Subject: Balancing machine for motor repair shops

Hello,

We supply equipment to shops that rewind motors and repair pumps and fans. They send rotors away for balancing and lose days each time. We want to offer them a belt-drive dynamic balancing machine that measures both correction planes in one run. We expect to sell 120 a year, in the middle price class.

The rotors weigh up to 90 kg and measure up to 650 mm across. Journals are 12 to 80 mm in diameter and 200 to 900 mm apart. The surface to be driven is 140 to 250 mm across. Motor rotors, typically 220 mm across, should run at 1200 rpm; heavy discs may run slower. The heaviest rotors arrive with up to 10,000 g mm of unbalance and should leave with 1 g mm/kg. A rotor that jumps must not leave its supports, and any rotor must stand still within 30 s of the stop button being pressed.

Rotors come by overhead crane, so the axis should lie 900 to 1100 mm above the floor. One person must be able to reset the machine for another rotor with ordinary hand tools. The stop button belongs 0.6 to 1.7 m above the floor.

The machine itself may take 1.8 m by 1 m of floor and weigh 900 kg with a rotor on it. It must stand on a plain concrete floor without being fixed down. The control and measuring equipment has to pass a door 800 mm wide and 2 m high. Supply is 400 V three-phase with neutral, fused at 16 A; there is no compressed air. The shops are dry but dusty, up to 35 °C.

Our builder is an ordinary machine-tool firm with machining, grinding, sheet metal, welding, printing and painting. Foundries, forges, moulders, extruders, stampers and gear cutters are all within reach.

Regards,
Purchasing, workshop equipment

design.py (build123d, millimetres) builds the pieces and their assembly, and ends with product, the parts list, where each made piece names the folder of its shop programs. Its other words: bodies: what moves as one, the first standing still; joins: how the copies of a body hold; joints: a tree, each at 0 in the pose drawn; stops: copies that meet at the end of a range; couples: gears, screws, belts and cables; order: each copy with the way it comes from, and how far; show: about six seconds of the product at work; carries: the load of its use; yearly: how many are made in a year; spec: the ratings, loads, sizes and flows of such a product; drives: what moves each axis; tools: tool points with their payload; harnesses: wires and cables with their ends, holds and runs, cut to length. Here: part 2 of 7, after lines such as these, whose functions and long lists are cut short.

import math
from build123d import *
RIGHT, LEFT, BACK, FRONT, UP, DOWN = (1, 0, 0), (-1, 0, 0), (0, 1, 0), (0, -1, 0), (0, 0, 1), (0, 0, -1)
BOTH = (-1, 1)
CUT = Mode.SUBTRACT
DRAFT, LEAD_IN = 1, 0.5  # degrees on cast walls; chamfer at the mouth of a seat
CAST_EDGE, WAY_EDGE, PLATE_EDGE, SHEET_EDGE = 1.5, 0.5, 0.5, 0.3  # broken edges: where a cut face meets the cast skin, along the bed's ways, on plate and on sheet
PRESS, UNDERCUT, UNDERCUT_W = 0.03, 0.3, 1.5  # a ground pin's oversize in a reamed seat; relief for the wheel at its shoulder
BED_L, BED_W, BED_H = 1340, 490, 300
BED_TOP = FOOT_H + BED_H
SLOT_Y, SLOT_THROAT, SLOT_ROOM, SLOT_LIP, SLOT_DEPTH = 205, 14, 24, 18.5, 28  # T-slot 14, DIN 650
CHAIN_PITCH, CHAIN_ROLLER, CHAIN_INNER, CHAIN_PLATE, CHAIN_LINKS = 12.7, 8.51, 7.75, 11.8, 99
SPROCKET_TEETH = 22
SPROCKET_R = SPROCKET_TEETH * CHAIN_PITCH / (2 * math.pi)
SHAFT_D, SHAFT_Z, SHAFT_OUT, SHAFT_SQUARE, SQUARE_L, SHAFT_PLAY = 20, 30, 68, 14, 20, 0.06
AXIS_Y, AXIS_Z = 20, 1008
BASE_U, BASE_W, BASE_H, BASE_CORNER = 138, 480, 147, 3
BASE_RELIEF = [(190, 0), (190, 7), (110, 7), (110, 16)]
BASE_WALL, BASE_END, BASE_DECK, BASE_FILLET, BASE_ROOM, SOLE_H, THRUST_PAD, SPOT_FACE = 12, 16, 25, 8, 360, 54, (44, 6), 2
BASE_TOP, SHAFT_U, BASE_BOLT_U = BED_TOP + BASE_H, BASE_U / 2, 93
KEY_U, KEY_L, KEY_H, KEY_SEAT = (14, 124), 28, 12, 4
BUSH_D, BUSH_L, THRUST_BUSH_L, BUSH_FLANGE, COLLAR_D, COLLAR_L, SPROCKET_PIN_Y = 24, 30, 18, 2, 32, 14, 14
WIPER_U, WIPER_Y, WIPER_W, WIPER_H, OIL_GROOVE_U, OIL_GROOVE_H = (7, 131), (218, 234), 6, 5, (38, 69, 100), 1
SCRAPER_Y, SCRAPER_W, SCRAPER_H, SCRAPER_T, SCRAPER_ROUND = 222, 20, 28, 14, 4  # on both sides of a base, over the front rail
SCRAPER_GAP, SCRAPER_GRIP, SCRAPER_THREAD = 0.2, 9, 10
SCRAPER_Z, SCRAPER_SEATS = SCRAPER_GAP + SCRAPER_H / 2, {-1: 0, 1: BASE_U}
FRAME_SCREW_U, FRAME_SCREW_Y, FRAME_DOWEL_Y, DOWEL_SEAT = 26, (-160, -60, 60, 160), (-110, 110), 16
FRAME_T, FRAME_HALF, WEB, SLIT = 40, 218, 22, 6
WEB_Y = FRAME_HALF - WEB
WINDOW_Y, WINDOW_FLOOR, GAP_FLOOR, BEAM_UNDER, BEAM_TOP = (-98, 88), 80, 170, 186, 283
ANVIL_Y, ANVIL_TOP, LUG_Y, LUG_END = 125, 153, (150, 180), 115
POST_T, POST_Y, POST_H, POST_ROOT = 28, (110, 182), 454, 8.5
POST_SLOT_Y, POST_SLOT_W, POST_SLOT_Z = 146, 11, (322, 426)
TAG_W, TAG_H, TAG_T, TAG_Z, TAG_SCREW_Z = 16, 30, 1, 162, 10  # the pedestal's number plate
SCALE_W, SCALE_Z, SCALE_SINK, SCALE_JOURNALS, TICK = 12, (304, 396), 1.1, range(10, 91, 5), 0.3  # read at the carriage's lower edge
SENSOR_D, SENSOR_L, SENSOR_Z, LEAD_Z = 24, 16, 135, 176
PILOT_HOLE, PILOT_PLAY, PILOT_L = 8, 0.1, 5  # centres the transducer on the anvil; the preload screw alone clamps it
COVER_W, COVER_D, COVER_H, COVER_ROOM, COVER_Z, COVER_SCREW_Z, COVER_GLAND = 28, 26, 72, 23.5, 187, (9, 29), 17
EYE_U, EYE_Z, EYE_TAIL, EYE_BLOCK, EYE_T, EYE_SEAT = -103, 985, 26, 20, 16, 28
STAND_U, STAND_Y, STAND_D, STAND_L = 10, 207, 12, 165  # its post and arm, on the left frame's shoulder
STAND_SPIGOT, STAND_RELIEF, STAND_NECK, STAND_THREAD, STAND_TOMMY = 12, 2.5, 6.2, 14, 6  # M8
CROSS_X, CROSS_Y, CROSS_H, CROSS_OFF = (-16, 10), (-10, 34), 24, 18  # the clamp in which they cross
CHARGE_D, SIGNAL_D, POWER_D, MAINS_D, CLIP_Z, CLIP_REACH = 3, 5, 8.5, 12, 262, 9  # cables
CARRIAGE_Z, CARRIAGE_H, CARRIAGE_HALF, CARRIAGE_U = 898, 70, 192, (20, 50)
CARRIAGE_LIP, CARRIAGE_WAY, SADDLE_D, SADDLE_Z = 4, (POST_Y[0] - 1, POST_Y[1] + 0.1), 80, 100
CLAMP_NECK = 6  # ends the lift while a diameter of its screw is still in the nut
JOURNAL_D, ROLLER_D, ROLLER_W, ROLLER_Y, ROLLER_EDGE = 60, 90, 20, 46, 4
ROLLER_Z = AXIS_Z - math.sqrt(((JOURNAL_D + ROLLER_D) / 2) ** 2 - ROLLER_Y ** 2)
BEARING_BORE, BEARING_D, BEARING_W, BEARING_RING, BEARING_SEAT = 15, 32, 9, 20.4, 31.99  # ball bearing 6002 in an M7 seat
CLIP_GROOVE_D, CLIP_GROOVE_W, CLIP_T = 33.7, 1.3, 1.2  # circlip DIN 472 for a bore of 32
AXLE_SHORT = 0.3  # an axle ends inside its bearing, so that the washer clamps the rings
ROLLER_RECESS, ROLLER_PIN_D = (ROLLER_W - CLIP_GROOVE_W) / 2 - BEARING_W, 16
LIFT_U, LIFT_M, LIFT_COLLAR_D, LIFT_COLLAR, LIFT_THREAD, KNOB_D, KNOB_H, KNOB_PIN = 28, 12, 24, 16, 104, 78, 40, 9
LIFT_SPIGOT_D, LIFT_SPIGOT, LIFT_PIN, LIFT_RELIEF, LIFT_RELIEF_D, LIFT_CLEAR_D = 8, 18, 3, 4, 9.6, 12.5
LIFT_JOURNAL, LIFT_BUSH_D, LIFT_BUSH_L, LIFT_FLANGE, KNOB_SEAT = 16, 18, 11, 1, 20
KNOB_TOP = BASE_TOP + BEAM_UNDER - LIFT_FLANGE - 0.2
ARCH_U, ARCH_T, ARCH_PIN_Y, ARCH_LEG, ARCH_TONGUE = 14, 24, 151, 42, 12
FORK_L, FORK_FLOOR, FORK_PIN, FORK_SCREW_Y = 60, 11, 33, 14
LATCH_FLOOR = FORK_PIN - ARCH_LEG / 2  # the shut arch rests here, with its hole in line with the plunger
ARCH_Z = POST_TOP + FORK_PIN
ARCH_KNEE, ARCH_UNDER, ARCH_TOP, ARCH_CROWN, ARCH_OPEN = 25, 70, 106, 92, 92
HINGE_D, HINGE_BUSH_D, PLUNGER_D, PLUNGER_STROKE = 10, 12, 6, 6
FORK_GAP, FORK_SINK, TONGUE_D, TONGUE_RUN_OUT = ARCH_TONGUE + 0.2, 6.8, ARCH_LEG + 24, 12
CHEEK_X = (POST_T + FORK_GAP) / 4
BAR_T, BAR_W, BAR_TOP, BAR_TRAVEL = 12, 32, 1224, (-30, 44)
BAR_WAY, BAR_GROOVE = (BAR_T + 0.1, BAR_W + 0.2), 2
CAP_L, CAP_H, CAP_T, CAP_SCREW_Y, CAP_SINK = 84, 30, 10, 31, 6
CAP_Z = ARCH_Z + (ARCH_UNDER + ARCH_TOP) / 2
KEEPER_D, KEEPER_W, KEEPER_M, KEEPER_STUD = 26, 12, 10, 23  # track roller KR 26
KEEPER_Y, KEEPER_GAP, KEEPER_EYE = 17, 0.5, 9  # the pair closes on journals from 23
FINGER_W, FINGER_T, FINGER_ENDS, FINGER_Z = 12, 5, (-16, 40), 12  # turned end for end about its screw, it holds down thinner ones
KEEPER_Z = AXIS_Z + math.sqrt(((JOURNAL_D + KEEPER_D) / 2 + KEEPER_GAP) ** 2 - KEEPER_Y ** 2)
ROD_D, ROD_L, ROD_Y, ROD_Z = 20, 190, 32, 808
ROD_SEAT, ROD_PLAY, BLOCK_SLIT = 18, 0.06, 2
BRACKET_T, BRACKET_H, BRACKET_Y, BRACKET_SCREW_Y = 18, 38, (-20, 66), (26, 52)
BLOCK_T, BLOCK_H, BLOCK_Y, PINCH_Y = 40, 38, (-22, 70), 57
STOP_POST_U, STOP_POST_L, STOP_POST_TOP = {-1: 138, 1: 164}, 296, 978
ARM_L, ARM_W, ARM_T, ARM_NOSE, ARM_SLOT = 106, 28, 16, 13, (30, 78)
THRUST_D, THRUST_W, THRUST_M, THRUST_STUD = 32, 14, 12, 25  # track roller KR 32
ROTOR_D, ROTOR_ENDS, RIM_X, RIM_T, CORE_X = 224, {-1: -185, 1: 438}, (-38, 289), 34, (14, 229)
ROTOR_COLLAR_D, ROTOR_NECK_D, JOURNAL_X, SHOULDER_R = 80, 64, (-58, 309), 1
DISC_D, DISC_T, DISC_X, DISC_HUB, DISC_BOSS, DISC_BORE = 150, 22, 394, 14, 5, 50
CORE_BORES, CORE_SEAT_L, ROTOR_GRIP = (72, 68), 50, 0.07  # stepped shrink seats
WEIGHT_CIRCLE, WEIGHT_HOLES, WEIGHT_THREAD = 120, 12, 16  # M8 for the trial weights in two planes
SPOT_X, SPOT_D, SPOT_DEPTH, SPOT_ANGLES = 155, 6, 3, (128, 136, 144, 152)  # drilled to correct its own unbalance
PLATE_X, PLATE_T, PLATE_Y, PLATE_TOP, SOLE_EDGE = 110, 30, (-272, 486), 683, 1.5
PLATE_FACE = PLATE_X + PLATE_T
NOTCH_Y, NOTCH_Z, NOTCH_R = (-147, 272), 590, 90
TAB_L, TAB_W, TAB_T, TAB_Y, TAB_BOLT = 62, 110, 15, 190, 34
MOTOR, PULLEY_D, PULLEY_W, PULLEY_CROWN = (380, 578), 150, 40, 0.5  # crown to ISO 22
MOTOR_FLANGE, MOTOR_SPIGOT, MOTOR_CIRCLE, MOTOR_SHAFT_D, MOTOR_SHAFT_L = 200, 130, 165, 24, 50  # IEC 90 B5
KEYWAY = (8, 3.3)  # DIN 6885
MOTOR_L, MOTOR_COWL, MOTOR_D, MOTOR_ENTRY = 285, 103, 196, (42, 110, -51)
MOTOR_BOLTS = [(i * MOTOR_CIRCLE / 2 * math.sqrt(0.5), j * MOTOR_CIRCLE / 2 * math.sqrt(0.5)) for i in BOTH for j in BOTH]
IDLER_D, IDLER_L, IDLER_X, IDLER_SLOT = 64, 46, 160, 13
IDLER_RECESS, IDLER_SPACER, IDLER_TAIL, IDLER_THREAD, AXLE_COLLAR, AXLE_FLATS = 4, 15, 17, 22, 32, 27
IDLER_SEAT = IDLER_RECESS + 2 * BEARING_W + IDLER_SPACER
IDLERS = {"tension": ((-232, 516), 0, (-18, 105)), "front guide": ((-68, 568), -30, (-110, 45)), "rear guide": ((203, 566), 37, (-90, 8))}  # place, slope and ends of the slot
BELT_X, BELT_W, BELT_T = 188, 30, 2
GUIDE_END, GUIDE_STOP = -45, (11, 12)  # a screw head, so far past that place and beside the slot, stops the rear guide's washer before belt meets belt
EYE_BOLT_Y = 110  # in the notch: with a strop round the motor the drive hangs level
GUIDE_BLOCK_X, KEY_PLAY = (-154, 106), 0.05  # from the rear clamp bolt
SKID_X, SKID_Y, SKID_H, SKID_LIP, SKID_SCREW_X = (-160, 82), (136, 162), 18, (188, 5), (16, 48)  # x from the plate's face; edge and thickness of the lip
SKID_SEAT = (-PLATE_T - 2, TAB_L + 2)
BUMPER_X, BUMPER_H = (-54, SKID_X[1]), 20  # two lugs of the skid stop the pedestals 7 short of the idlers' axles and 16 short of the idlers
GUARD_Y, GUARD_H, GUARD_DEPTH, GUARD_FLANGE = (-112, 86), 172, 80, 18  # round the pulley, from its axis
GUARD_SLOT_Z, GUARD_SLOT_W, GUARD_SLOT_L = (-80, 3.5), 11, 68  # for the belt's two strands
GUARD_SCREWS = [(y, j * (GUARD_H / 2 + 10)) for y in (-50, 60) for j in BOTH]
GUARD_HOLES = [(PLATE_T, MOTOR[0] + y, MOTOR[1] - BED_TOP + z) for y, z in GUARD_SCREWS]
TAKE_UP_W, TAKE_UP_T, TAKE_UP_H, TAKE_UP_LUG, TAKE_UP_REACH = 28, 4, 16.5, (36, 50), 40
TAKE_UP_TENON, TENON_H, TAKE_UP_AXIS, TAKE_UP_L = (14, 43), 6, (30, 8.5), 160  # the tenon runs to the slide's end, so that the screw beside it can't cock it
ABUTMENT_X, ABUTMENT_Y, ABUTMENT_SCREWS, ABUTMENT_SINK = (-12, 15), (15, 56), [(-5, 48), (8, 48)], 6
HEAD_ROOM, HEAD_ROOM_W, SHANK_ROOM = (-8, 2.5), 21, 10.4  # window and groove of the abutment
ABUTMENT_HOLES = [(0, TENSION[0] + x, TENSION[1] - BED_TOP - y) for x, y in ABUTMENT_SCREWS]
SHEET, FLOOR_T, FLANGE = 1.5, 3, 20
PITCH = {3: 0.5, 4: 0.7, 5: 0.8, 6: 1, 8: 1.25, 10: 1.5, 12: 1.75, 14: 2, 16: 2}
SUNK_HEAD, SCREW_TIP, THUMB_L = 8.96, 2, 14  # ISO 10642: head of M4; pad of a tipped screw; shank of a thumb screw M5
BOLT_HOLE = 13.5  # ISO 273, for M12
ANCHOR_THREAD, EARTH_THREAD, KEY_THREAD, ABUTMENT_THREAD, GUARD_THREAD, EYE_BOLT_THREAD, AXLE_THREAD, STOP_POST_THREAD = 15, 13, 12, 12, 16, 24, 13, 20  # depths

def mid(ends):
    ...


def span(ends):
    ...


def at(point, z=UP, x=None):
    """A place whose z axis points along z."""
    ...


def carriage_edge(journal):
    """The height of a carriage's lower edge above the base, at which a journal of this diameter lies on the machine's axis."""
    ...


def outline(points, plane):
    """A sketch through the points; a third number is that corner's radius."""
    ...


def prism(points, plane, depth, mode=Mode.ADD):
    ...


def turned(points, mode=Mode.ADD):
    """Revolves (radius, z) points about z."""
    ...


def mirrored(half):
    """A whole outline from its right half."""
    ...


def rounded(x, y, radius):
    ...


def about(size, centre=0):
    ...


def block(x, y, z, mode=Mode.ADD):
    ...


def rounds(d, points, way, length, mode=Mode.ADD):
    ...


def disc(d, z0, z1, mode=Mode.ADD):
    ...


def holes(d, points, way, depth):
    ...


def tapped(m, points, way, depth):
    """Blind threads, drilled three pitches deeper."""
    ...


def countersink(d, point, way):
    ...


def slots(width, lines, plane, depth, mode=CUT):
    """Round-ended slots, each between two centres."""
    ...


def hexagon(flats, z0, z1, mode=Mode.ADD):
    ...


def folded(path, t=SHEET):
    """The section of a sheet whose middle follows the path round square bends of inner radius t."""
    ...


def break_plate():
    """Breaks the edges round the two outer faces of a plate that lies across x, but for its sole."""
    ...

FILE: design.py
# ---------------------------------------------------------------- pedestals

def base_room(stock=0):
    """The hollow of a pedestal base, open below between the two soles"""
    ceiling, (pad, proud) = BASE_H - BASE_DECK - SPOT_FACE, THRUST_PAD
    between, over = BASE_ROOM + 2 * proud, BASE_W - 2 * BASE_END
    with BuildPart() as gallery:  # reaches over the soles, beside the piers under the clamp bolts
        block((BASE_WALL, BASE_BOLT_U - BASE_END), about(over), (SOLE_H, ceiling))
        fillet(gallery.edges(), BASE_FILLET)
    with BuildPart() as room:
        block((BASE_WALL, BASE_U - BASE_WALL), about(between), (0, ceiling))
        fillet([e for e in room.edges() if e.center().Z > 0.1], BASE_FILLET)
        for j in BOTH:  # pads for the thrust bushes
            prism(rounded(about(pad, SHAFT_U), (-pad, SHAFT_Z + pad / 2 - 4), 8), Plane.XZ.offset(j * (BASE_ROOM / 2 - stock)), j * pad, CUT)
            fillet([e for e in room.edges(Select.LAST) if abs(e.center().Y) > between / 2 - 0.1 and e.center().Z > 0.1], 3)
        add(gallery.part)
    return room.part


def make_pedestal_base():
    half, seat = BASE_W / 2, BASE_H - BASE_DECK
    with BuildPart() as base:
        prism(rounded((0, BASE_U), (-half, half), BASE_CORNER), Plane.XY, BASE_H)
        chamfer(base.edges().group_by(Axis.Z)[-1], PLATE_EDGE)
        add(base_room(), mode=CUT)
        prism(mirrored(BASE_RELIEF), Plane.YZ, BASE_U, CUT)  # clears the channel and the chain
        holes(BUSH_D, [(SHAFT_U, -half, SHAFT_Z)], BACK, BASE_W)
        holes(BOLT_HOLE, [(BASE_BOLT_U, j * SLOT_Y, 0) for j in BOTH], UP, BASE_H)
        for j in BOTH:  # keyway, wiper pockets and oil grooves in each sole
            block((0, BASE_U), about(SLOT_THROAT, j * SLOT_Y), (0, KEY_SEAT), CUT)
            for places, depth in ((WIPER_U, WIPER_H), (OIL_GROOVE_U, OIL_GROOVE_H)):
                slots(WIPER_W, [[(u, j * y) for y in WIPER_Y] for u in places], Plane.XY, depth)
        tapped(5, [(u, j * SLOT_Y, KEY_SEAT) for u in KEY_U for j in BOTH], UP, KEY_THREAD)
        for i, u in SCRAPER_SEATS.items():  # at both ends, as the base serves either pedestal
            tapped(4, [(u, j * SCRAPER_Y, SCRAPER_Z) for j in BOTH], (-i, 0, 0), SCRAPER_THREAD)
        holes(18, [(FRAME_SCREW_U, y, 0) for y in FRAME_SCREW_Y], UP, seat)
        holes(11, [(FRAME_SCREW_U, y, seat) for y in FRAME_SCREW_Y], UP, BASE_DECK)
        holes(8, [(FRAME_SCREW_U, y, BASE_H) for y in FRAME_DOWEL_Y], DOWN, DOWEL_SEAT)
        holes(6, [(FRAME_SCREW_U, y, BASE_H) for y in FRAME_DOWEL_Y], DOWN, BASE_DECK + SPOT_FACE)  # vents the dowel's seat and takes a drift
    return base.part


def make_rail_scraper():
    """Pushes chips off the guiding rail ahead of the felt; the rail keeps it from turning on its screw."""
    with BuildPart() as scraper:
        block(about(SCRAPER_W), about(SCRAPER_H), (0, SCRAPER_T))
        fillet(scraper.edges().filter_by(Axis.Y).group_by(Axis.Z)[-1], SCRAPER_ROUND)
        disc(4.5, 0, SCRAPER_GRIP, CUT)
        disc(8, SCRAPER_GRIP, SCRAPER_T, CUT)
    return scraper.part


def make_way_wiper():
    with BuildPart() as wiper:
        slots(WIPER_W, [[(0, y) for y in about(span(WIPER_Y))]], Plane.XY, WIPER_H, Mode.ADD)
    return wiper.part


def make_guide_key(stock=0):
    """Its flanks run in the front T-slot, and have stock until they are ground"""
    with BuildPart() as key:
        block(about(KEY_L), about(SLOT_THROAT - KEY_PLAY + 2 * stock), (-KEY_H, 0))
        chamfer(key.edges().filter_by(Axis.Z), 1 + stock)
        disc(5.5, -KEY_H, 0, CUT)
        disc(10, -KEY_H, -KEY_H / 2, CUT)
    return key.part


def make_traverse_shaft():
    r, nose = (SHAFT_D - SHAFT_PLAY) / 2, -BASE_W / 2 - SHAFT_OUT
    with BuildPart() as spindle:
        disc(2 * r, nose, BASE_W / 2)
        chamfer(spindle.edges().filter_by(GeomType.CIRCLE), 1)
        with Locations((0, 0, nose)), PolarLocations(SHAFT_SQUARE / 2, 4):  # square for the spanner
            Box(r, SHAFT_D, SQUARE_L, align=(Align.MIN, Align.CENTER, Align.MIN), mode=CUT)
        holes(6, [(-r, 0, SPROCKET_PIN_Y)], RIGHT, SHAFT_D)
    return spindle.part


def make_sprocket():
    seat, tip = CHAIN_ROLLER / 2 + 0.08, SPROCKET_R + 3
    with BuildPart() as sprocket:
        with BuildSketch():
            Circle(tip)
            with PolarLocations(SPROCKET_R, SPROCKET_TEETH):
                Circle(seat, mode=CUT)
                Polygon((-1.2, -4.1), (3.5, -5.9), (3.5, 5.9), (-1.2, 4.1), align=None, mode=CUT)
        extrude(amount=3.6, both=True)
        disc(40, 3.6, 24)
        disc(SHAFT_D, -3.6, 24, CUT)
        holes(6, [(-20, 0, SPROCKET_PIN_Y)], RIGHT, 40)
    return sprocket.part


def frame_outline():
    return mirrored([(FRAME_HALF, 0), (FRAME_HALF, BEAM_TOP, 2), (POST_Y[1], BEAM_TOP, POST_ROOT), (POST_Y[1], POST_H, 1), (POST_Y[0], POST_H, 1), (POST_Y[0], BEAM_TOP, POST_ROOT)])


def frame_window():
    """With the slit, it leaves the beam on two spring webs, and the transducer's anvil opposite the beam's lug."""
    r = 5.5  # the cutter's corners
    return [(-WEB_Y, GAP_FLOOR, r), (WINDOW_Y[0], GAP_FLOOR), (WINDOW_Y[0], WINDOW_FLOOR, r), (WINDOW_Y[1], WINDOW_FLOOR, r), (WINDOW_Y[1], ANVIL_TOP), (ANVIL_Y, ANVIL_TOP), (ANVIL_Y, WINDOW_FLOOR, r),
            (WEB_Y, WINDOW_FLOOR, r), (WEB_Y, BEAM_UNDER, r), (LUG_Y[1], BEAM_UNDER, r), (LUG_Y[1], LUG_END), (LUG_Y[0], LUG_END), (LUG_Y[0], BEAM_UNDER, r), (-WEB_Y, BEAM_UNDER, r)]


def frame_slit():
    return rounded((-WEB_Y, SLIT - WEB_Y), (WINDOW_FLOOR, mid((GAP_FLOOR, BEAM_UNDER))), 2.5)


def frame_holes(side):
    """The holes that are drilled in a frame's edges and faces: kind, diameter, places, way and depth."""
    u, screw = side * FRAME_T / 2, side * FRAME_SCREW_U
    return [("seat", LIFT_BUSH_D, [(side * LIFT_U, 0, BEAM_TOP)], DOWN, BEAM_TOP - BEAM_UNDER),
            ("blind thread", 10, [(screw, y - AXIS_Y, 0) for y in FRAME_SCREW_Y], UP, 23),
            ("seat", 8, [(screw, y - AXIS_Y, 0) for y in FRAME_DOWEL_Y], UP, DOWEL_SEAT),
            ("blind thread", 6, [(side * ARCH_U, j * ARCH_PIN_Y + k * FORK_SCREW_Y, POST_H) for j in BOTH for k in BOTH], DOWN, 13),
            ("blind thread", 8, [(side * FRAME_T, ROD_Y + y, ROD_Z - BASE_TOP) for y in BRACKET_SCREW_Y], (-side, 0, 0), 18),
            ("blind thread", 3, [(u, -FRAME_HALF, TAG_Z + j * TAG_SCREW_Z) for j in BOTH], BACK, 6),
            ("plain", 11, [(u, FRAME_HALF, SENSOR_Z)], FRONT, WEB),  # preload screw, transducer, lead and cover
            ("fine thread", 10, [(u, LUG_Y[1], SENSOR_Z)], FRONT, span(LUG_Y)),
            ("plain", PILOT_HOLE, [(u, ANVIL_Y, SENSOR_Z)], FRONT, PILOT_L + 2),
            ("plain", 8, [(u, FRAME_HALF, LEAD_Z)], FRONT, FRAME_HALF - LUG_Y[0]),
            ("blind thread", 4, [(u, FRAME_HALF, COVER_Z + z) for z in COVER_SCREW_Z], FRONT, 10),
            *[("blind thread", 8, [(-STAND_U, STAND_Y, BEAM_TOP)], DOWN, STAND_THREAD),
              ("blind thread", 4, [(u, FRAME_HALF, CLIP_Z)], FRONT, 10)] * (side < 0)]


def post_slots():
    return [[(j * POST_SLOT_Y, z) for z in POST_SLOT_Z] for j in BOTH]


def scale_seat(side):
    """A shallow pocket in the front post's edge, as (z, x)."""
    return rounded(about(span(SCALE_Z) + 0.4, mid(SCALE_Z)), about(SCALE_W + 0.4, side * POST_T / 2), 3)


def way_chamfer(place):
    return [(POST_T - PLATE_EDGE, place), *[(POST_T, end) for end in about(2 * PLATE_EDGE, place)]]


def measuring_frame(side):
    with BuildPart() as frame:
        prism(frame_outline(), Plane.YZ, FRAME_T)
        block((POST_T, FRAME_T), about(2 * FRAME_HALF), (BEAM_TOP, POST_H), CUT)  # the carriage's way
        prism(frame_window(), Plane.YZ, FRAME_T, CUT)
        prism(frame_slit(), Plane.YZ, FRAME_T, CUT)
        slots(POST_SLOT_W, post_slots(), Plane.YZ, POST_T)
        chamfer(frame.edges(Select.LAST).group_by(Axis.X)[-1], PLATE_EDGE)
        break_plate()
        for y in (j * y for j in BOTH for y in POST_Y):  # the edges of the ways, from the posts' roots upward and across their tops
            prism(way_chamfer(y), Plane.XY.offset(BEAM_TOP + POST_ROOT + 1), POST_H, CUT)
        prism(way_chamfer(POST_H), Plane.XZ.offset(-FRAME_HALF), 2 * FRAME_HALF, CUT)
        if side < 0:
            mirror(about=Plane.YZ, mode=Mode.REPLACE)
        prism(scale_seat(side), Plane.ZX.offset(-POST_Y[1]), SCALE_SINK, CUT)
        for kind, *hole in frame_holes(side):
            (tapped if kind == "blind thread" else holes)(*hole)
    return frame.part


def make_left_frame():
    return measuring_frame(-1)


def make_right_frame():
    return measuring_frame(1)


def make_number_plate():
    with BuildPart() as plate:
        prism(rounded(about(TAG_W), about(TAG_H), 2), Plane.XY, TAG_T)
        holes(3.4, [(0, j * TAG_SCREW_Z, 0) for j in BOTH], UP, TAG_T)
    return plate.part


def scale_ticks():
    """The two ends of the tick for each journal diameter; the tens are long."""
    return [[(x, carriage_edge(d) - mid(SCALE_Z)) for x in about(SCALE_W - (8 if d % 10 else 4))] for d in SCALE_JOURNALS]


def make_journal_scale():
    with BuildPart() as strip:
        prism(rounded(about(SCALE_W), about(span(SCALE_Z)), 3), Plane.XY, TAG_T)
        for (left, y), (right, _) in scale_ticks():
            block((left, right), about(TICK, y), (TAG_T - TICK, TAG_T), CUT)
    return strip.part


def make_transducer():
    """It is pushed in with its outlet up, and need not turn."""
    pilot = (PILOT_HOLE - PILOT_PLAY) / 2
    with BuildPart() as sensor:
        turned([(0, -PILOT_L), (pilot - LEAD_IN, -PILOT_L), (pilot, LEAD_IN - PILOT_L), (pilot, 0),
                (SENSOR_D / 2, 0), (SENSOR_D / 2, SENSOR_L - 3, 1), (6, SENSOR_L - 3), (6, SENSOR_L), (0, SENSOR_L)])
        rounds(6, [(0, 0, SENSOR_L / 2)], RIGHT, SENSOR_D / 2 + 3)
    return sensor.part


def make_sensor_cover():
    with BuildPart() as cover:
        prism(rounded(about(COVER_W), about(COVER_H), 3), Plane.XY, COVER_D)
        prism(rounded(about(COVER_W - 6), (-COVER_H / 2 + 8, COVER_SCREW_Z[0] - 6), 4.5), Plane.XY, COVER_ROOM, CUT)
        holes(4.5, [(0, z, 0) for z in COVER_SCREW_Z], UP, COVER_D)
        holes(8, [(0, z, COVER_D) for z in COVER_SCREW_Z], DOWN, 5)
        holes(12, [(0, -COVER_H / 2, COVER_GLAND)], BACK, 8)  # M12 x 1.5 for the gland
    return cover.part


def make_photocell_rod():
    """Post and arm of the stand; a tommy pin screws each home"""
    r = (STAND_D - ROD_PLAY) / 2
    with BuildPart() as rod:
        turned([(0, -STAND_SPIGOT), (3, -STAND_SPIGOT), (4, 1 - STAND_SPIGOT), (4, -STAND_RELIEF), (STAND_NECK / 2, -STAND_RELIEF), (STAND_NECK / 2, 0),
                (r, 0), (r, STAND_L - 1), (r - 1, STAND_L), (0, STAND_L)])
        holes(4, [(-r, 0, STAND_TOMMY)], RIGHT, STAND_D)
    return rod.part


def make_photocell_clamp():
    """Post and arm slide and swivel in it, each until its thumb screw is tight"""
    with BuildPart() as clamp:
        prism(rounded(CROSS_X, CROSS_Y, 2), Plane.XY.offset(-CROSS_H / 2), CROSS_H)
        disc(STAND_D, *about(CROSS_H), CUT)
        holes(STAND_D, [(CROSS_X[0], CROSS_OFF, 0)], RIGHT, span(CROSS_X))
        holes(5, [(0, 0, 0)], LEFT, -CROSS_X[0])
        holes(5, [(mid(CROSS_X), CROSS_OFF, 0)], BACK, CROSS_Y[1] - CROSS_OFF)
    return clamp.part


def make_photocell_holder():
    with BuildPart() as holder:
        block((-EYE_SEAT, EYE_BLOCK / 2), about(EYE_T), about(EYE_BLOCK))
        holes(12.5, [(0, -EYE_T / 2, 0)], BACK, EYE_T)  # for an M12 sensor
        tapped(8, [(-EYE_SEAT, 0, 0)], RIGHT, STAND_THREAD)
    return holder.part


def make_photocell():
    with BuildPart() as cell:
        turned([(0, -27), (4, -27), (4, -28), (6, -28), (6, 20), (5, 20), (5, EYE_TAIL), (0, EYE_TAIL)])
    return cell.part


def make_cable_clip():
    eye = [(-4.5, CLIP_REACH, SIGNAL_D / 2 + 1)]
    with BuildPart() as clip:
        block(about(9), (-4.5, CLIP_REACH), (0, 2))
        rounds(SIGNAL_D + 2, eye, RIGHT, 9)
        holes(SIGNAL_D, eye, RIGHT, 9)
        disc(4.5, 0, 2, CUT)
    return clip.part


def make_carriage():
    inner, outer = CARRIAGE_U
    with BuildPart() as carriage:
        block((CARRIAGE_LIP, outer), about(2 * CARRIAGE_HALF), (0, CARRIAGE_H))
        chamfer(carriage.edges().filter_by(Axis.Z).group_by(Axis.X)[-1], 3)
        chamfer(carriage.edges().filter_by(Axis.Y).group_by(Axis.X)[-1] + carriage.edges().filter_by(Axis.Z).group_by(Axis.X)[0], PLATE_EDGE)
        chamfer(carriage.edges().filter_by(Axis.X), PLATE_EDGE)
        block((0, inner), about(2 * POST_Y[1]), (0, CARRIAGE_H), CUT)
        for j in BOTH:
            block((0, POST_T), [j * y for y in CARRIAGE_WAY], (0, CARRIAGE_H), CUT)
        holes(SADDLE_D, [(inner, 0, SADDLE_Z)], RIGHT, outer - inner)  # room for thin journals
        holes(ROLLER_PIN_D, [(inner, j * ROLLER_Y, ROLLER_Z - CARRIAGE_Z) for j in BOTH], RIGHT, outer - inner)
        holes(10.5, [(POST_T, j * POST_SLOT_Y, CARRIAGE_H / 2) for j in BOTH], RIGHT, outer - POST_T)
        holes(LIFT_SPIGOT_D, [(LIFT_U, 0, 0)], UP, LIFT_SPIGOT + 2)  # the lift screw is pinned in
        holes(LIFT_PIN, [(inner, 0, LIFT_SPIGOT / 2)], RIGHT, outer - inner)
    return carriage.part


def make_roller(stock=0):
    """A circlip in the middle of the bore parts the two bearings; bore and tread have stock until they are ground"""
    r, seat = ROLLER_D / 2 + stock, BEARING_SEAT / 2
    with BuildPart() as roller:
        turned([(seat - stock, LEAD_IN + stock), (seat + LEAD_IN, 0), (r - 1.5, 0), (r, ROLLER_EDGE, 8), (r, ROLLER_W - ROLLER_EDGE, 8), (r - 1.5, ROLLER_W),
                (seat + LEAD_IN, ROLLER_W), (seat - stock, ROLLER_W - LEAD_IN - stock)])
        disc(CLIP_GROOVE_D, *about(CLIP_GROOVE_W, ROLLER_W / 2), CUT)
    return roller.part


def press_seat(bore, tip, shoulder, stock):
    """The outline of a spigot for a reamed bore, with its lead-in and relief; it has stock until it is ground."""
    r, relief = (bore + PRESS) / 2, shoulder - UNDERCUT_W
    return [(0, tip), (r - LEAD_IN, tip), (r + stock, tip + 3 * (LEAD_IN + stock)), (r + stock, relief), (r - UNDERCUT, relief), (r - UNDERCUT, shoulder)]


def make_roller_pin(stock=0):
    r, tail, end = BEARING_BORE / 2, -1 - span(CARRIAGE_U), ROLLER_W - ROLLER_RECESS - AXLE_SHORT
    with BuildPart() as pin:
        turned([*press_seat(ROLLER_PIN_D, tail, -1, stock), (10, -1), (10, ROLLER_RECESS), (r, ROLLER_RECESS), (r, end - 1), (r - LEAD_IN, end), (0, end)])
        tapped(6, [(0, 0, end)], DOWN, AXLE_THREAD)
    return pin.part


def make_lift_screw():
    """Hangs from the carriage into the lift nut, so that nothing rises toward the journal."""
    r, seat, neck, lead = LIFT_M / 2, LIFT_SPIGOT_D / 2 - 0.02, LIFT_RELIEF_D / 2, 0.7 * PITCH[LIFT_M]
    with BuildPart() as screw:
        turned([(0, -LIFT_THREAD), (r - lead, -LIFT_THREAD), (r, lead - LIFT_THREAD), (r, -LIFT_RELIEF), (neck, -LIFT_RELIEF), (neck, 0), (seat, 0),
                (seat, LIFT_SPIGOT - 1), (seat - LEAD_IN, LIFT_SPIGOT), (0, LIFT_SPIGOT)])
        holes(LIFT_PIN, [(-r, 0, LIFT_SPIGOT / 2)], RIGHT, LIFT_M)
    return screw.part


def make_lift_nut():
    """A sleeve through the beam, which the star knob turns; its collar is tapped and bears the load"""
    foot, journal, collar = KNOB_TOP - BASE_TOP - BEAM_TOP - KNOB_SEAT, (LIFT_JOURNAL - SHAFT_PLAY) / 2, LIFT_COLLAR_D / 2
    with BuildPart() as sleeve:
        turned([(LIFT_CLEAR_D / 2, foot), (journal - LEAD_IN, foot), (journal, foot + 1), (journal, LIFT_FLANGE), (collar, LIFT_FLANGE), (collar, LIFT_COLLAR - 1), (collar - 1, LIFT_COLLAR),
                (LIFT_M / 2, LIFT_COLLAR), (LIFT_M / 2, 0), (LIFT_CLEAR_D / 2, 0)])
        holes(4, [(-collar, 0, foot + KNOB_SEAT - KNOB_PIN)], RIGHT, LIFT_COLLAR_D)
    return sleeve.part


def make_star_knob():
    with BuildPart() as knob:
        with BuildSketch(Plane.XY.offset(-KNOB_H + 3)) as star:
            for angle in (45, 135):
                SlotOverall(KNOB_D, 18, rotation=angle)
            fillet(star.vertices().sort_by_distance((0, 0, 0))[:4], 12)
        extrude(amount=14)
        fillet(knob.edges().filter_by(Plane.XY), 4)
        turned([(0, -KNOB_H), (12, -KNOB_H, 2), (12, 0), (0, 0)])
        disc(LIFT_JOURNAL, -KNOB_SEAT - 2, 0, CUT)
        holes(4, [(-12, 0, -KNOB_PIN)], RIGHT, 24)
    return knob.part


def make_clamp_bolt():
    with BuildPart() as bolt:
        block(about(18), about(18), (0, 8))
        chamfer(bolt.edges().group_by(Axis.Z)[-1], 1)
        slots(POST_SLOT_W - 0.4, [[(x, 0) for x in about(CLAMP_NECK)]], Plane.XY.offset(-8), 8, Mode.ADD)  # the neck keeps it from turning in the slot
        disc(10, -70, 0)
    return bolt.part


def lever(hub, height, length):
    """An adjustable hand lever: hub along z, handle toward x."""
    turned([(0, 0), (hub * 0.4, 0), (hub * 0.4, height * 0.25), (hub / 2, height * 0.3), (hub / 2, height, 3), (0, height)])
    way = Vector(math.cos(math.radians(10)), 0, math.sin(math.radians(10)))
    root = Vector(0, 0, height - hub * 0.42)
    with Locations(at(root, tuple(way))):
        Cone(hub * 0.38, hub * 0.26, length, align=(Align.CENTER, Align.CENTER, Align.MIN))
    with Locations(at(root + way * length, tuple(way))):
        Sphere(hub * 0.3)


def make_clamp_lever():
    with BuildPart() as handle:
        lever(21, 40, 78)
        disc(10, 0, 22, CUT)
    return handle.part


def make_bar_lever():
    with BuildPart() as handle:
        lever(14, 22, 44)
        disc(8, -14, 0)
    return handle.part


def fork(floor=FORK_FLOOR):
    """Two round-topped cheeks on a foot, which two screws hold on a post."""
    prism(mirrored([(FORK_L / 2, 0), (FORK_L / 2, FORK_FLOOR), (ARCH_LEG / 2, FORK_FLOOR, 6.5), (ARCH_LEG / 2, FORK_PIN)]), Plane.YZ.offset(-POST_T / 2), POST_T)
    rounds(ARCH_LEG, [(-POST_T / 2, 0, FORK_PIN)], RIGHT, POST_T)
    block(about(FORK_GAP), about(FORK_L), (floor, FORK_PIN + ARCH_LEG), CUT)
    holes(6.6, [(0, j * FORK_SCREW_Y, 0) for j in BOTH], UP, FORK_FLOOR)
    holes(11, [(0, j * FORK_SCREW_Y, FORK_FLOOR - FORK_SINK) for j in BOTH], UP, floor)


def make_hinge_fork():
    with BuildPart() as hinge:
        fork()
        holes(HINGE_D, [(-POST_T / 2, 0, FORK_PIN)], RIGHT, POST_T)
        holes(4, [(CHEEK_X, 0, FORK_PIN)], BACK, ARCH_LEG / 2)  # a set screw holds the pin
    return hinge.part

def make_latch_fork():
    with BuildPart() as latch:
        fork(LATCH_FLOOR)
        holes(10, [(0, 0, FORK_PIN)], RIGHT, POST_T / 2)  # M10 x 1 for the plunger
    return latch.part


def arch_outline(plane):
    outer, inner = ARCH_PIN_Y + ARCH_LEG / 2, ARCH_PIN_Y - ARCH_LEG / 2
    bow = outline(mirrored([(ARCH_CROWN - 16, ARCH_UNDER, 8), (inner, ARCH_KNEE - 9, 8), (inner, 0), (outer, 0), (outer, ARCH_KNEE), (ARCH_CROWN, ARCH_TOP, 3)]), Plane.XY)
    with BuildSketch(plane) as sketch:
        add(bow)
        with Locations(*[(j * ARCH_PIN_Y, 0) for j in BOTH]):
            Circle(ARCH_LEG / 2)
    return sketch.sketch


def make_arch():
    with BuildPart() as bow:
        extrude(arch_outline(Plane.YZ), ARCH_T / 2, both=True)
        for i in BOTH:  # the ends are tongues that go into the forks
            holes(TONGUE_D, [(i * ARCH_TONGUE / 2, j * ARCH_PIN_Y, 0) for j in BOTH], (i, 0, 0), ARCH_T)
        chamfer([edge for edge in bow.edges().filter_by(Plane.YZ) if not edge.is_interior], PLATE_EDGE)
        extrude(arch_outline(Plane.YZ).split(Plane.XY.offset(TONGUE_RUN_OUT)), ARCH_TONGUE / 2, both=True)  # the tongues' chamfers stop short of their shoulders
        holes(HINGE_BUSH_D, [(-ARCH_T / 2, ARCH_PIN_Y, 0)], RIGHT, ARCH_T)
        holes(PLUNGER_D + 0.2, [(-ARCH_T / 2, -ARCH_PIN_Y, 0)], RIGHT, ARCH_T)
        countersink(PLUNGER_D + 0.2 + 2 * LEAD_IN, (ARCH_TONGUE / 2, -ARCH_PIN_Y, 0), LEFT)
        block((ARCH_T / 2 - BAR_WAY[0], ARCH_T / 2), about(BAR_WAY[1]), (ARCH_UNDER, ARCH_TOP), CUT)
        tapped(6, [(ARCH_T / 2, j * CAP_SCREW_Y, CAP_Z - ARCH_Z) for j in BOTH], LEFT, 14)
    return bow.part


def make_plunger_body():
    with BuildPart() as body:
        disc(10, -7.5, 0)
        hexagon(13, 0, 5)
        disc(PLUNGER_D + 0.05, -7.5, 5, CUT)
        disc(8.1, -5, PLUNGER_STROKE - 3, CUT)
    return body.part


def make_plunger_pin():
    r, tip = PLUNGER_D / 2, (ARCH_TONGUE - POST_T) / 2 - PLUNGER_STROKE + 0.6
    with BuildPart() as pin:
        turned([(0, tip), (r - 0.8, tip), (r, tip + 0.8), (r, -5), (4, -5), (4, -3), (r, -3), (r, 5), (6, 5), (6, 9), (9, 11), (9, 17, 3), (0, 17)])
    return pin.part


def finger_seat():
    """In the back of the bar, open at its foot"""
    return rounded(about(FINGER_W + 0.2), (-2 * KEEPER_EYE, FINGER_Z + FINGER_ENDS[1] + 5), 4.5)


def make_hold_down_bar():
    """The notch in its foot clears thin journals."""
    foot, clamp = KEEPER_Y + KEEPER_EYE, CAP_Z - KEEPER_Z
    flank = [(11, -KEEPER_EYE, 4), (foot, -KEEPER_EYE, 8), (foot, 12, 3), (BAR_W / 2, 20, 6), (BAR_W / 2, BAR_TOP - KEEPER_Z, 1)]
    with BuildPart() as bar:
        prism([(0, -1, 6), *mirrored(flank)], Plane.YZ.offset(-BAR_T), BAR_T)
        holes(KEEPER_M, [(0, j * KEEPER_Y, 0) for j in BOTH], LEFT, BAR_T)
        slots(8.4, [[(0, clamp - z) for z in BAR_TRAVEL]], Plane.YZ.offset(-BAR_GROOVE), BAR_GROOVE)  # the lever's tip runs here and ends the travel
        prism(finger_seat(), Plane.YZ.offset(-BAR_T), FINGER_T, CUT)
        holes(4, [(0, 0, FINGER_Z)], LEFT, BAR_T)
    return bar.part


def make_hold_down_finger():
    with BuildPart() as finger:
        block((0, FINGER_T), about(FINGER_W), FINGER_ENDS)
        holes(4.5, [(0, 0, 0)], RIGHT, FINGER_T)
        countersink(SUNK_HEAD, (0, 0, 0), RIGHT)
    return finger.part


def make_bar_cap():
    with BuildPart() as cap:
        prism(rounded(about(CAP_L), about(CAP_H), 4), Plane.YZ, CAP_T)
        holes(8, [(0, 0, 0)], RIGHT, CAP_T)
        holes(6.6, [(0, j * CAP_SCREW_Y, 0) for j in BOTH], RIGHT, CAP_T)
        holes(11, [(CAP_T, j * CAP_SCREW_Y, 0) for j in BOTH], LEFT, CAP_SINK)
    return cap.part


def make_track_stud(d, w, m, length):
    with BuildPart() as stud:
        turned([(0, -length), (m / 2, -length), (m / 2, 0), (d * 0.36, 0), (d * 0.36, 2), (d * 0.25, 2), (d * 0.25, w), (d * 0.36, w), (d * 0.36, w + 1.5), (0, w + 1.5)])
        hexagon(m / 2, w - 3, w + 1.5, CUT)
    return stud.part


def make_track_ring(d, w):
    with BuildPart() as ring:
        turned([(d * 0.37, 1), (d / 2, 1, 0.8), (d / 2, w + 1, 0.8), (d * 0.37, w + 1), (d * 0.37, w - 0.05), (d * 0.25 + 0.02, w - 0.05), (d * 0.25 + 0.02, 2.05), (d * 0.37, 2.05)])
    return ring.part


def make_stop_bracket():
    with BuildPart() as bracket:
        prism(rounded(BRACKET_Y, about(BRACKET_H), 3), Plane.XY, BRACKET_T)
        disc(ROD_SEAT, 0, BRACKET_T, CUT)
        holes(9, [(y, 0, 0) for y in BRACKET_SCREW_Y], UP, BRACKET_T)
        holes(15, [(y, 0, BRACKET_T) for y in BRACKET_SCREW_Y], DOWN, 8)
    return bracket.part


def make_stop_rod(stock=0):
    r = (ROD_D - ROD_PLAY) / 2
    with BuildPart() as rod:
        turned([*press_seat(ROD_SEAT, LEAD_IN, BRACKET_T, stock), (r, BRACKET_T), (r, ROD_L - 1), (r - 1, ROD_L), (0, ROD_L)])
    return rod.part


def stop_block_outline():
    return rounded(BLOCK_Y, about(BLOCK_H), 2)


def make_stop_block():
    with BuildPart() as cross:
        prism(stop_block_outline(), Plane.YZ.offset(-BLOCK_T / 2), BLOCK_T)
        disc(ROD_D, -BLOCK_H / 2, BLOCK_H / 2, CUT)
        holes(ROD_D, [(-BLOCK_T / 2, ROD_Y, 0)], RIGHT, BLOCK_T)
        block(about(BLOCK_T), (ROD_Y, BLOCK_Y[1]), about(BLOCK_SLIT), CUT)  # slit of the clamp on the rod
        holes(9, [(0, PINCH_Y, 0)], UP, BLOCK_H / 2)
        holes(8, [(0, PINCH_Y, 0)], DOWN, BLOCK_H / 2)
        holes(8, [(0, 0, 0)], FRONT, -BLOCK_Y[0])
    return cross.part


def make_stop_post():
    with BuildPart() as post:
        disc(ROD_D - ROD_PLAY, -STOP_POST_L, 0)
        chamfer(post.edges().filter_by(GeomType.CIRCLE), 1)
        tapped(10, [(0, 0, 0)], DOWN, STOP_POST_THREAD)
    return post.part


def make_stop_arm():
    with BuildPart() as arm:
        prism(rounded((-ARM_NOSE, ARM_L - ARM_NOSE), about(ARM_W), 8), Plane.XY, ARM_T)
        disc(THRUST_M, 0, ARM_T, CUT)
        slots(11, [[(x, 0) for x in ARM_SLOT]], Plane.XY, ARM_T)
    return arm.part


# ---------------------------------------------------------------- the rotor

def shaft_steps():
    """Diameter, shoulder and end of each step from the collar outward: the left journal; the core's seats, the neck, the right journal and the disc's seat."""
    places = [CORE_X[0], CORE_X[0] + CORE_SEAT_L, CORE_X[1], JOURNAL_X[1], DISC_X, ROTOR_ENDS[1]]
    sizes = [*[bore + ROTOR_GRIP for bore in CORE_BORES], ROTOR_NECK_D, JOURNAL_D, DISC_BORE + ROTOR_GRIP]
    return [(JOURNAL_D, JOURNAL_X[0], ROTOR_ENDS[-1]), *zip(sizes, places, places[1:])]


def make_rotor_shaft(stock=0):
    """Journals and seats have stock until they are ground."""
    def step(d, shoulder, end):
        over = stock * (d != ROTOR_NECK_D)
        return [(d / 2 + over, shoulder, SHOULDER_R), (d / 2 + over, end - math.copysign(2 * (LEAD_IN + over), end - shoulder)), (d / 2 - LEAD_IN, end)]

    left, *right = [step(*sizes) for sizes in shaft_steps()]
    with BuildPart() as spindle:
        turned([(0, ROTOR_ENDS[-1]), *reversed(left), (ROTOR_COLLAR_D / 2, JOURNAL_X[0]), (ROTOR_COLLAR_D / 2, CORE_X[0]), *sum(right, []), (0, ROTOR_ENDS[1])])
    return spindle.part


def weight_holes(z):
    return [tuple(Vector(WEIGHT_CIRCLE / 2, 0, z).rotate(Axis.Z, 360 * k / WEIGHT_HOLES)) for k in range(WEIGHT_HOLES)]


def correction_spots():
    """The mouth and the way of each."""
    ways = [Vector(RIGHT).rotate(Axis.Z, angle) for angle in SPOT_ANGLES]
    return [(tuple(out * ROTOR_D / 2 + Vector(0, 0, SPOT_X)), tuple(-out)) for out in ways]


def core_outside():
    r = ROTOR_D / 2
    return [(r - 6, RIM_X[0]), (r - 2, RIM_X[0] + 4), (r - 2, CORE_X[0]), (r, CORE_X[0] + 1), (r, CORE_X[1] - 1), (r - 2, CORE_X[1]), (r - 2, RIM_X[1] - 3), (r - 5, RIM_X[1])]


def core_inside():
    """What is bored from the left end, and what from the right."""
    (wide, narrow), rim, step = [d / 2 for d in CORE_BORES], ROTOR_D / 2 - RIM_T, CORE_X[1] - CORE_SEAT_L
    return [[(rim + 2, RIM_X[0]), (rim, RIM_X[0] + 2), (rim, CORE_X[0] - 3), (rim - 3, CORE_X[0]), (wide + SHOULDER_R, CORE_X[0]), (wide, CORE_X[0] + 2), (wide, step - 4), (narrow, step)],
            [(narrow, step), (narrow, CORE_X[1] - 1), (narrow + 1, CORE_X[1]), (rim - 3, CORE_X[1]), (rim, CORE_X[1] + 3), (rim, RIM_X[1] - 2), (rim + 2, RIM_X[1])]]


def make_rotor_core():
    with BuildPart() as core:
        turned([*core_outside(), *reversed(sum(core_inside(), []))])
        for z, way in zip(CORE_X, (UP, DOWN)):
            tapped(8, weight_holes(z), way, WEIGHT_THREAD)
        for mouth, way in correction_spots():
            holes(SPOT_D, [mouth], way, SPOT_DEPTH)
    return core.part


def make_rotor_disc():
    r, bore, face = DISC_D / 2, DISC_BORE / 2, DISC_HUB + DISC_T
    with BuildPart() as wheel:
        turned([(bore, 2), (bore + SHOULDER_R, 0), (r - 18, 0, 3), (r - 14, DISC_HUB), (r, DISC_HUB, 2), (r, face, 2), (bore + 12, face), (bore + 12, face + DISC_BOSS, 1), (bore, face + DISC_BOSS)])
    return wheel.part


# ---------------------------------------------------------------- belt drive

def slot_way(slope):
    return 0, math.cos(math.radians(slope)), math.sin(math.radians(slope))


def idler_slots():
    """The two centres of each slot in the drive plate; the tension slot has room for the take-up's tenon."""
    return [[(y + e * slot_way(slope)[1], z - BED_TOP + e * slot_way(slope)[2]) for e in (start, end + TAKE_UP_TENON[1] * (name == "tension"))]
            for name, ((y, z), slope, (start, end)) in IDLERS.items()]


def guide_stop():
    """The place of the rear guide's stop screw on the motor's side of the plate."""
    (y, z), slope, _ = IDLERS["rear guide"]
    return tuple(Vector(0, y, z - BED_TOP) + Vector(0, GUIDE_END - GUIDE_STOP[0], -GUIDE_STOP[1]).rotate(Axis.X, slope))


def drive_plate_outline(stock=0):
    """With stock on the edge that stands on the bed."""
    (front, rear), top, notch = PLATE_Y, PLATE_TOP - BED_TOP, NOTCH_Z - BED_TOP
    return [(front, -stock), (rear, -stock), (rear, top, 4), (NOTCH_Y[1], top, 2), (NOTCH_Y[1] - 12, notch, NOTCH_R), (NOTCH_Y[0] + 12, notch, NOTCH_R), (NOTCH_Y[0], top, 2), (front, top, 4)]


def overhang_chamfers():
    """Their sections, on both edges of the sole where it overhangs the bed."""
    return [[(SOLE_EDGE, x), *[(-SOLE_EDGE, end) for end in about(4 * SOLE_EDGE, x)]] for x in (0, PLATE_T)]


def make_drive_plate():
    y, z = MOTOR[0], MOTOR[1] - BED_TOP
    with BuildPart() as plate:
        prism(drive_plate_outline(), Plane.YZ, PLATE_T)
        slots(IDLER_SLOT, idler_slots(), Plane.YZ, PLATE_T)
        break_plate()
        for cut in overhang_chamfers():
            prism(cut, Plane.ZX.offset(BED_W / 2), PLATE_Y[1] - BED_W / 2, CUT)
        holes(MOTOR_SPIGOT, [(0, y, z)], RIGHT, PLATE_T)
        holes(10, [(0, y + a, z + b) for a, b in MOTOR_BOLTS], RIGHT, PLATE_T)
        for j in BOTH:  # the keyways of the feet run through
            block((0, PLATE_T), about(SLOT_THROAT, j * SLOT_Y), (0, KEY_SEAT), CUT)
        tapped(5, [*ABUTMENT_HOLES, guide_stop()], RIGHT, ABUTMENT_THREAD)
        tapped(5, GUARD_HOLES, LEFT, GUARD_THREAD)
        tapped(12, [(PLATE_T / 2, EYE_BOLT_Y, NOTCH_Z - BED_TOP)], DOWN, EYE_BOLT_THREAD)  # for an eye bolt
    return plate.part


def drive_tab(side):
    keyway = side * (SLOT_Y - TAB_Y)
    prism([(0, -TAB_W / 2), (TAB_L, -TAB_W / 2, 4), (TAB_L, TAB_W / 2, 4), (0, TAB_W / 2)], Plane.XY, TAB_T)
    holes(BOLT_HOLE, [(TAB_BOLT, keyway, 0)], UP, TAB_T)
    block((0, TAB_L), about(SLOT_THROAT, keyway), (0, KEY_SEAT), CUT)


def skid_holes():
    return [(x, mid(SKID_Y) - TAB_Y, 0) for x in SKID_SCREW_X]


def make_rear_drive_foot():
    with BuildPart() as foot:
        drive_tab(1)
        holes(9, skid_holes(), UP, TAB_T)
    return foot.part


def make_front_drive_foot():
    with BuildPart() as foot:
        drive_tab(-1)
    return foot.part


def make_drive_skid():
    """Its lip passes under a pedestal, and bears the motor's overhang on the rear rail while the bolts are slack; its two lugs stop the pedestals' bases"""
    lip = (SKID_Y[0], SKID_LIP[0])
    with BuildPart() as skid:
        block(SKID_X, SKID_Y, (-SKID_H, 0))
        block(SKID_X, lip, (0, SKID_LIP[1]))
        block(BUMPER_X, lip, (0, BUMPER_H))
        block(SKID_SEAT, lip, (0, BUMPER_H), CUT)
        holes(8, [(x, mid(SKID_Y), 0) for x in SKID_SCREW_X], DOWN, SKID_H)
    return skid.part


def make_motor_case():
    r, cowl = MOTOR_D / 2, MOTOR_COWL - MOTOR_L
    with BuildPart() as motor:
        turned([(0, -MOTOR_L), (r, -MOTOR_L, 45), (r, cowl - 12), (r + 2, cowl - 10), (r + 2, cowl), (80, cowl), (80, -48, 4), (62, -44), (62, -10), (MOTOR_FLANGE / 2, -10), (MOTOR_FLANGE / 2, 0),
                (MOTOR_SPIGOT / 2 - 0.02, 0), (MOTOR_SPIGOT / 2 - 0.02, 3.5), (56, 3.5), (56, -3), (12.55, -3), (12.55, -40), (16, -40), (16, -50), (0, -50)])
        with BuildSketch(Plane.XY.offset(cowl)):
            with PolarLocations(86, 28):
                Rectangle(18, 4)
        extrude(amount=-cowl - 52)
        prism(rounded(about(84), (-88, -14), 8), Plane.XZ.offset(-128), 70)  # terminal box and its lid
        prism(rounded(about(90), (-91, -11), 10), Plane.XZ.offset(-138), 10)
        holes(20, [MOTOR_ENTRY], LEFT, 12)
        holes(12, [(a, b, -10) for a, b in MOTOR_BOLTS], UP, 10)
        slots(7, [[(j * math.sqrt(60 ** 2 - y * y), y) for j in BOTH] for y in range(-48, 49, 12)], Plane.XY.offset(-MOTOR_L), 4)  # air inlet
    return motor.part


def make_motor_shaft():
    r = MOTOR_SHAFT_D / 2
    with BuildPart() as spindle:
        turned([(0, -49.9), (15.9, -49.9), (15.9, -40.1), (12.5, -40.1), (12.5, -2), (15, -2), (15, 0), (r, 0), (r, MOTOR_SHAFT_L - 1), (r - 1, MOTOR_SHAFT_L), (0, MOTOR_SHAFT_L)])
        slots(8, [((0, 9), (0, 41))], Plane.YZ.offset(r - 4), 4)
        disc(8, MOTOR_SHAFT_L - 20, MOTOR_SHAFT_L, CUT)
    return spindle.part


def make_motor_key():
    with BuildPart() as key:
        slots(8, [((0, 9), (0, 41))], Plane.YZ.offset(MOTOR_SHAFT_D / 2 - 4), 7, Mode.ADD)
    return key.part


def make_pulley():
    r, bore, (back, face), hub = PULLEY_D / 2, MOTOR_SHAFT_D / 2, about(PULLEY_W, BELT_X - PLATE_X), MOTOR_SHAFT_L + 1
    with BuildPart() as pulley:
        turned([(bore + LEAD_IN, 0), (25, 0), (26, 1), (26, back - 10), (36, back, 5), (r + 1, back), (r + 1, face), (r - 10, face), (r - 12, back + 14, 4), (17, back + 14), (17, hub), (bore, hub), (bore, LEAD_IN)])
        with BuildSketch(Plane.XZ) as crown:  # keeps the belt on
            with BuildLine():
                rim = ThreePointArc((r - PULLEY_CROWN, back), (r, mid((back, face))), (r - PULLEY_CROWN, face))
                Polyline(rim @ 1, (r + 1, face), (r + 1, back), rim @ 0)
            make_face()
        revolve(crown.sketch, Axis.Z, mode=CUT)
        block((0, bore + KEYWAY[1]), about(KEYWAY[0]), (0, hub), CUT)
    return pulley.part


def make_pulley_guard():
    """A box over the pulley and the belt's two nips; its slots are open toward the plate, so that it goes on over the belt"""
    half, side, foot = SHEET / 2, (GUARD_H - SHEET) / 2, SHEET / 2 - GUARD_DEPTH
    (front, rear), relief = GUARD_Y, 2 * SHEET + 0.25
    with BuildPart() as guard:
        prism(folded(mirrored([(GUARD_H / 2 + GUARD_FLANGE, foot), (side, foot), (side, -half)])), Plane.YZ.offset(front + relief), rear - front - 2 * relief)
        prism(folded([(front + half, foot), (front + half, -half), (rear - half, -half), (rear - half, foot)]), Plane.XZ.offset(relief - GUARD_H / 2), GUARD_H - 2 * relief)
        for y in GUARD_SLOT_Z:
            block((front, front + SHEET), about(GUARD_SLOT_W, y), (-GUARD_DEPTH, GUARD_SLOT_L - GUARD_DEPTH), CUT)
        holes(5.5, [(x, y, -GUARD_DEPTH) for x, y in GUARD_SCREWS], UP, SHEET)
    return guard.part


def make_idler():
    """The bearings lie between a shoulder and a circlip"""
    r, seat, groove = IDLER_D / 2, BEARING_SEAT / 2, IDLER_RECESS - CLIP_GROOVE_W
    with BuildPart() as idler:
        turned([(seat + LEAD_IN, 0), (r + 3, 0, 0.5), (r + 3, 3), (r, 5), (r, IDLER_L - 1), (r - 1, IDLER_L), (10, IDLER_L), (10, IDLER_SEAT + 3), (seat - 2, IDLER_SEAT + 3), (seat - 2, IDLER_SEAT),
                (seat, IDLER_SEAT), (seat, LEAD_IN)])
        disc(CLIP_GROOVE_D, groove, IDLER_RECESS, CUT)
    return idler.part


def make_idler_axle():
    r, seat, collar, end = BEARING_BORE / 2, PLATE_FACE - IDLER_X, AXLE_COLLAR / 2, IDLER_SEAT - AXLE_SHORT
    tail = seat - PLATE_T - IDLER_TAIL
    with BuildPart() as axle:
        turned([(0, tail), (4.8, tail), (6, tail + 1.2), (6, seat), (collar, seat), (collar, -3), (collar - 1, -2), (10, -2, 1), (10, IDLER_RECESS), (r, IDLER_RECESS), (r, end - 1), (r - LEAD_IN, end), (0, end)])
        for j in BOTH:  # flats for a spanner
            block(about(AXLE_COLLAR), (j * AXLE_FLATS / 2, j * collar), (seat, 0), CUT)
        tapped(6, [(0, 0, end)], DOWN, AXLE_THREAD)
    return axle.part


def make_take_up_slide():
    """Carries the tension axle along its slot, and is the washer under its nut"""
    half, (near, far) = TAKE_UP_W / 2, TAKE_UP_LUG
    with BuildPart() as slide:
        prism([(-half, -half, 1.5), (far, -half, 1.5), (far, TAKE_UP_REACH, 1.5), (near, TAKE_UP_REACH, 1.5), (near, half, 6.5), (-half, half, 1.5)], Plane.XY, TAKE_UP_H)
        block((-half, near), (-half, TAKE_UP_REACH), (TAKE_UP_T, TAKE_UP_H), CUT)
        slots(IDLER_SLOT - 0.2, [[(x, 0) for x in TAKE_UP_TENON]], Plane.XY.offset(-TENON_H), TENON_H, Mode.ADD)
        disc(12.2, 0, TAKE_UP_T, CUT)
        holes(10, [(near, *TAKE_UP_AXIS)], RIGHT, far - near)
    return slide.part


def head_window():
    return rounded(HEAD_ROOM, about(HEAD_ROOM_W, TAKE_UP_AXIS[0]), 2.5)


def make_take_up_abutment():
    """A saddle that holds the head of the take-up screw both ways; a key or a powered bit reaches it from the operator's side"""
    places = [(x, y, TAKE_UP_H) for x, y in ABUTMENT_SCREWS]
    with BuildPart() as abutment:
        prism(rounded(ABUTMENT_X, ABUTMENT_Y, 2), Plane.XY, TAKE_UP_H)
        prism(head_window(), Plane.XY, TAKE_UP_H, CUT)
        block(ABUTMENT_X, about(SHANK_ROOM, TAKE_UP_AXIS[0]), (0, TAKE_UP_AXIS[1] + SHANK_ROOM / 2), CUT)
        holes(5.5, places, DOWN, TAKE_UP_H)
        holes(10, places, DOWN, ABUTMENT_SINK)
    return abutment.part
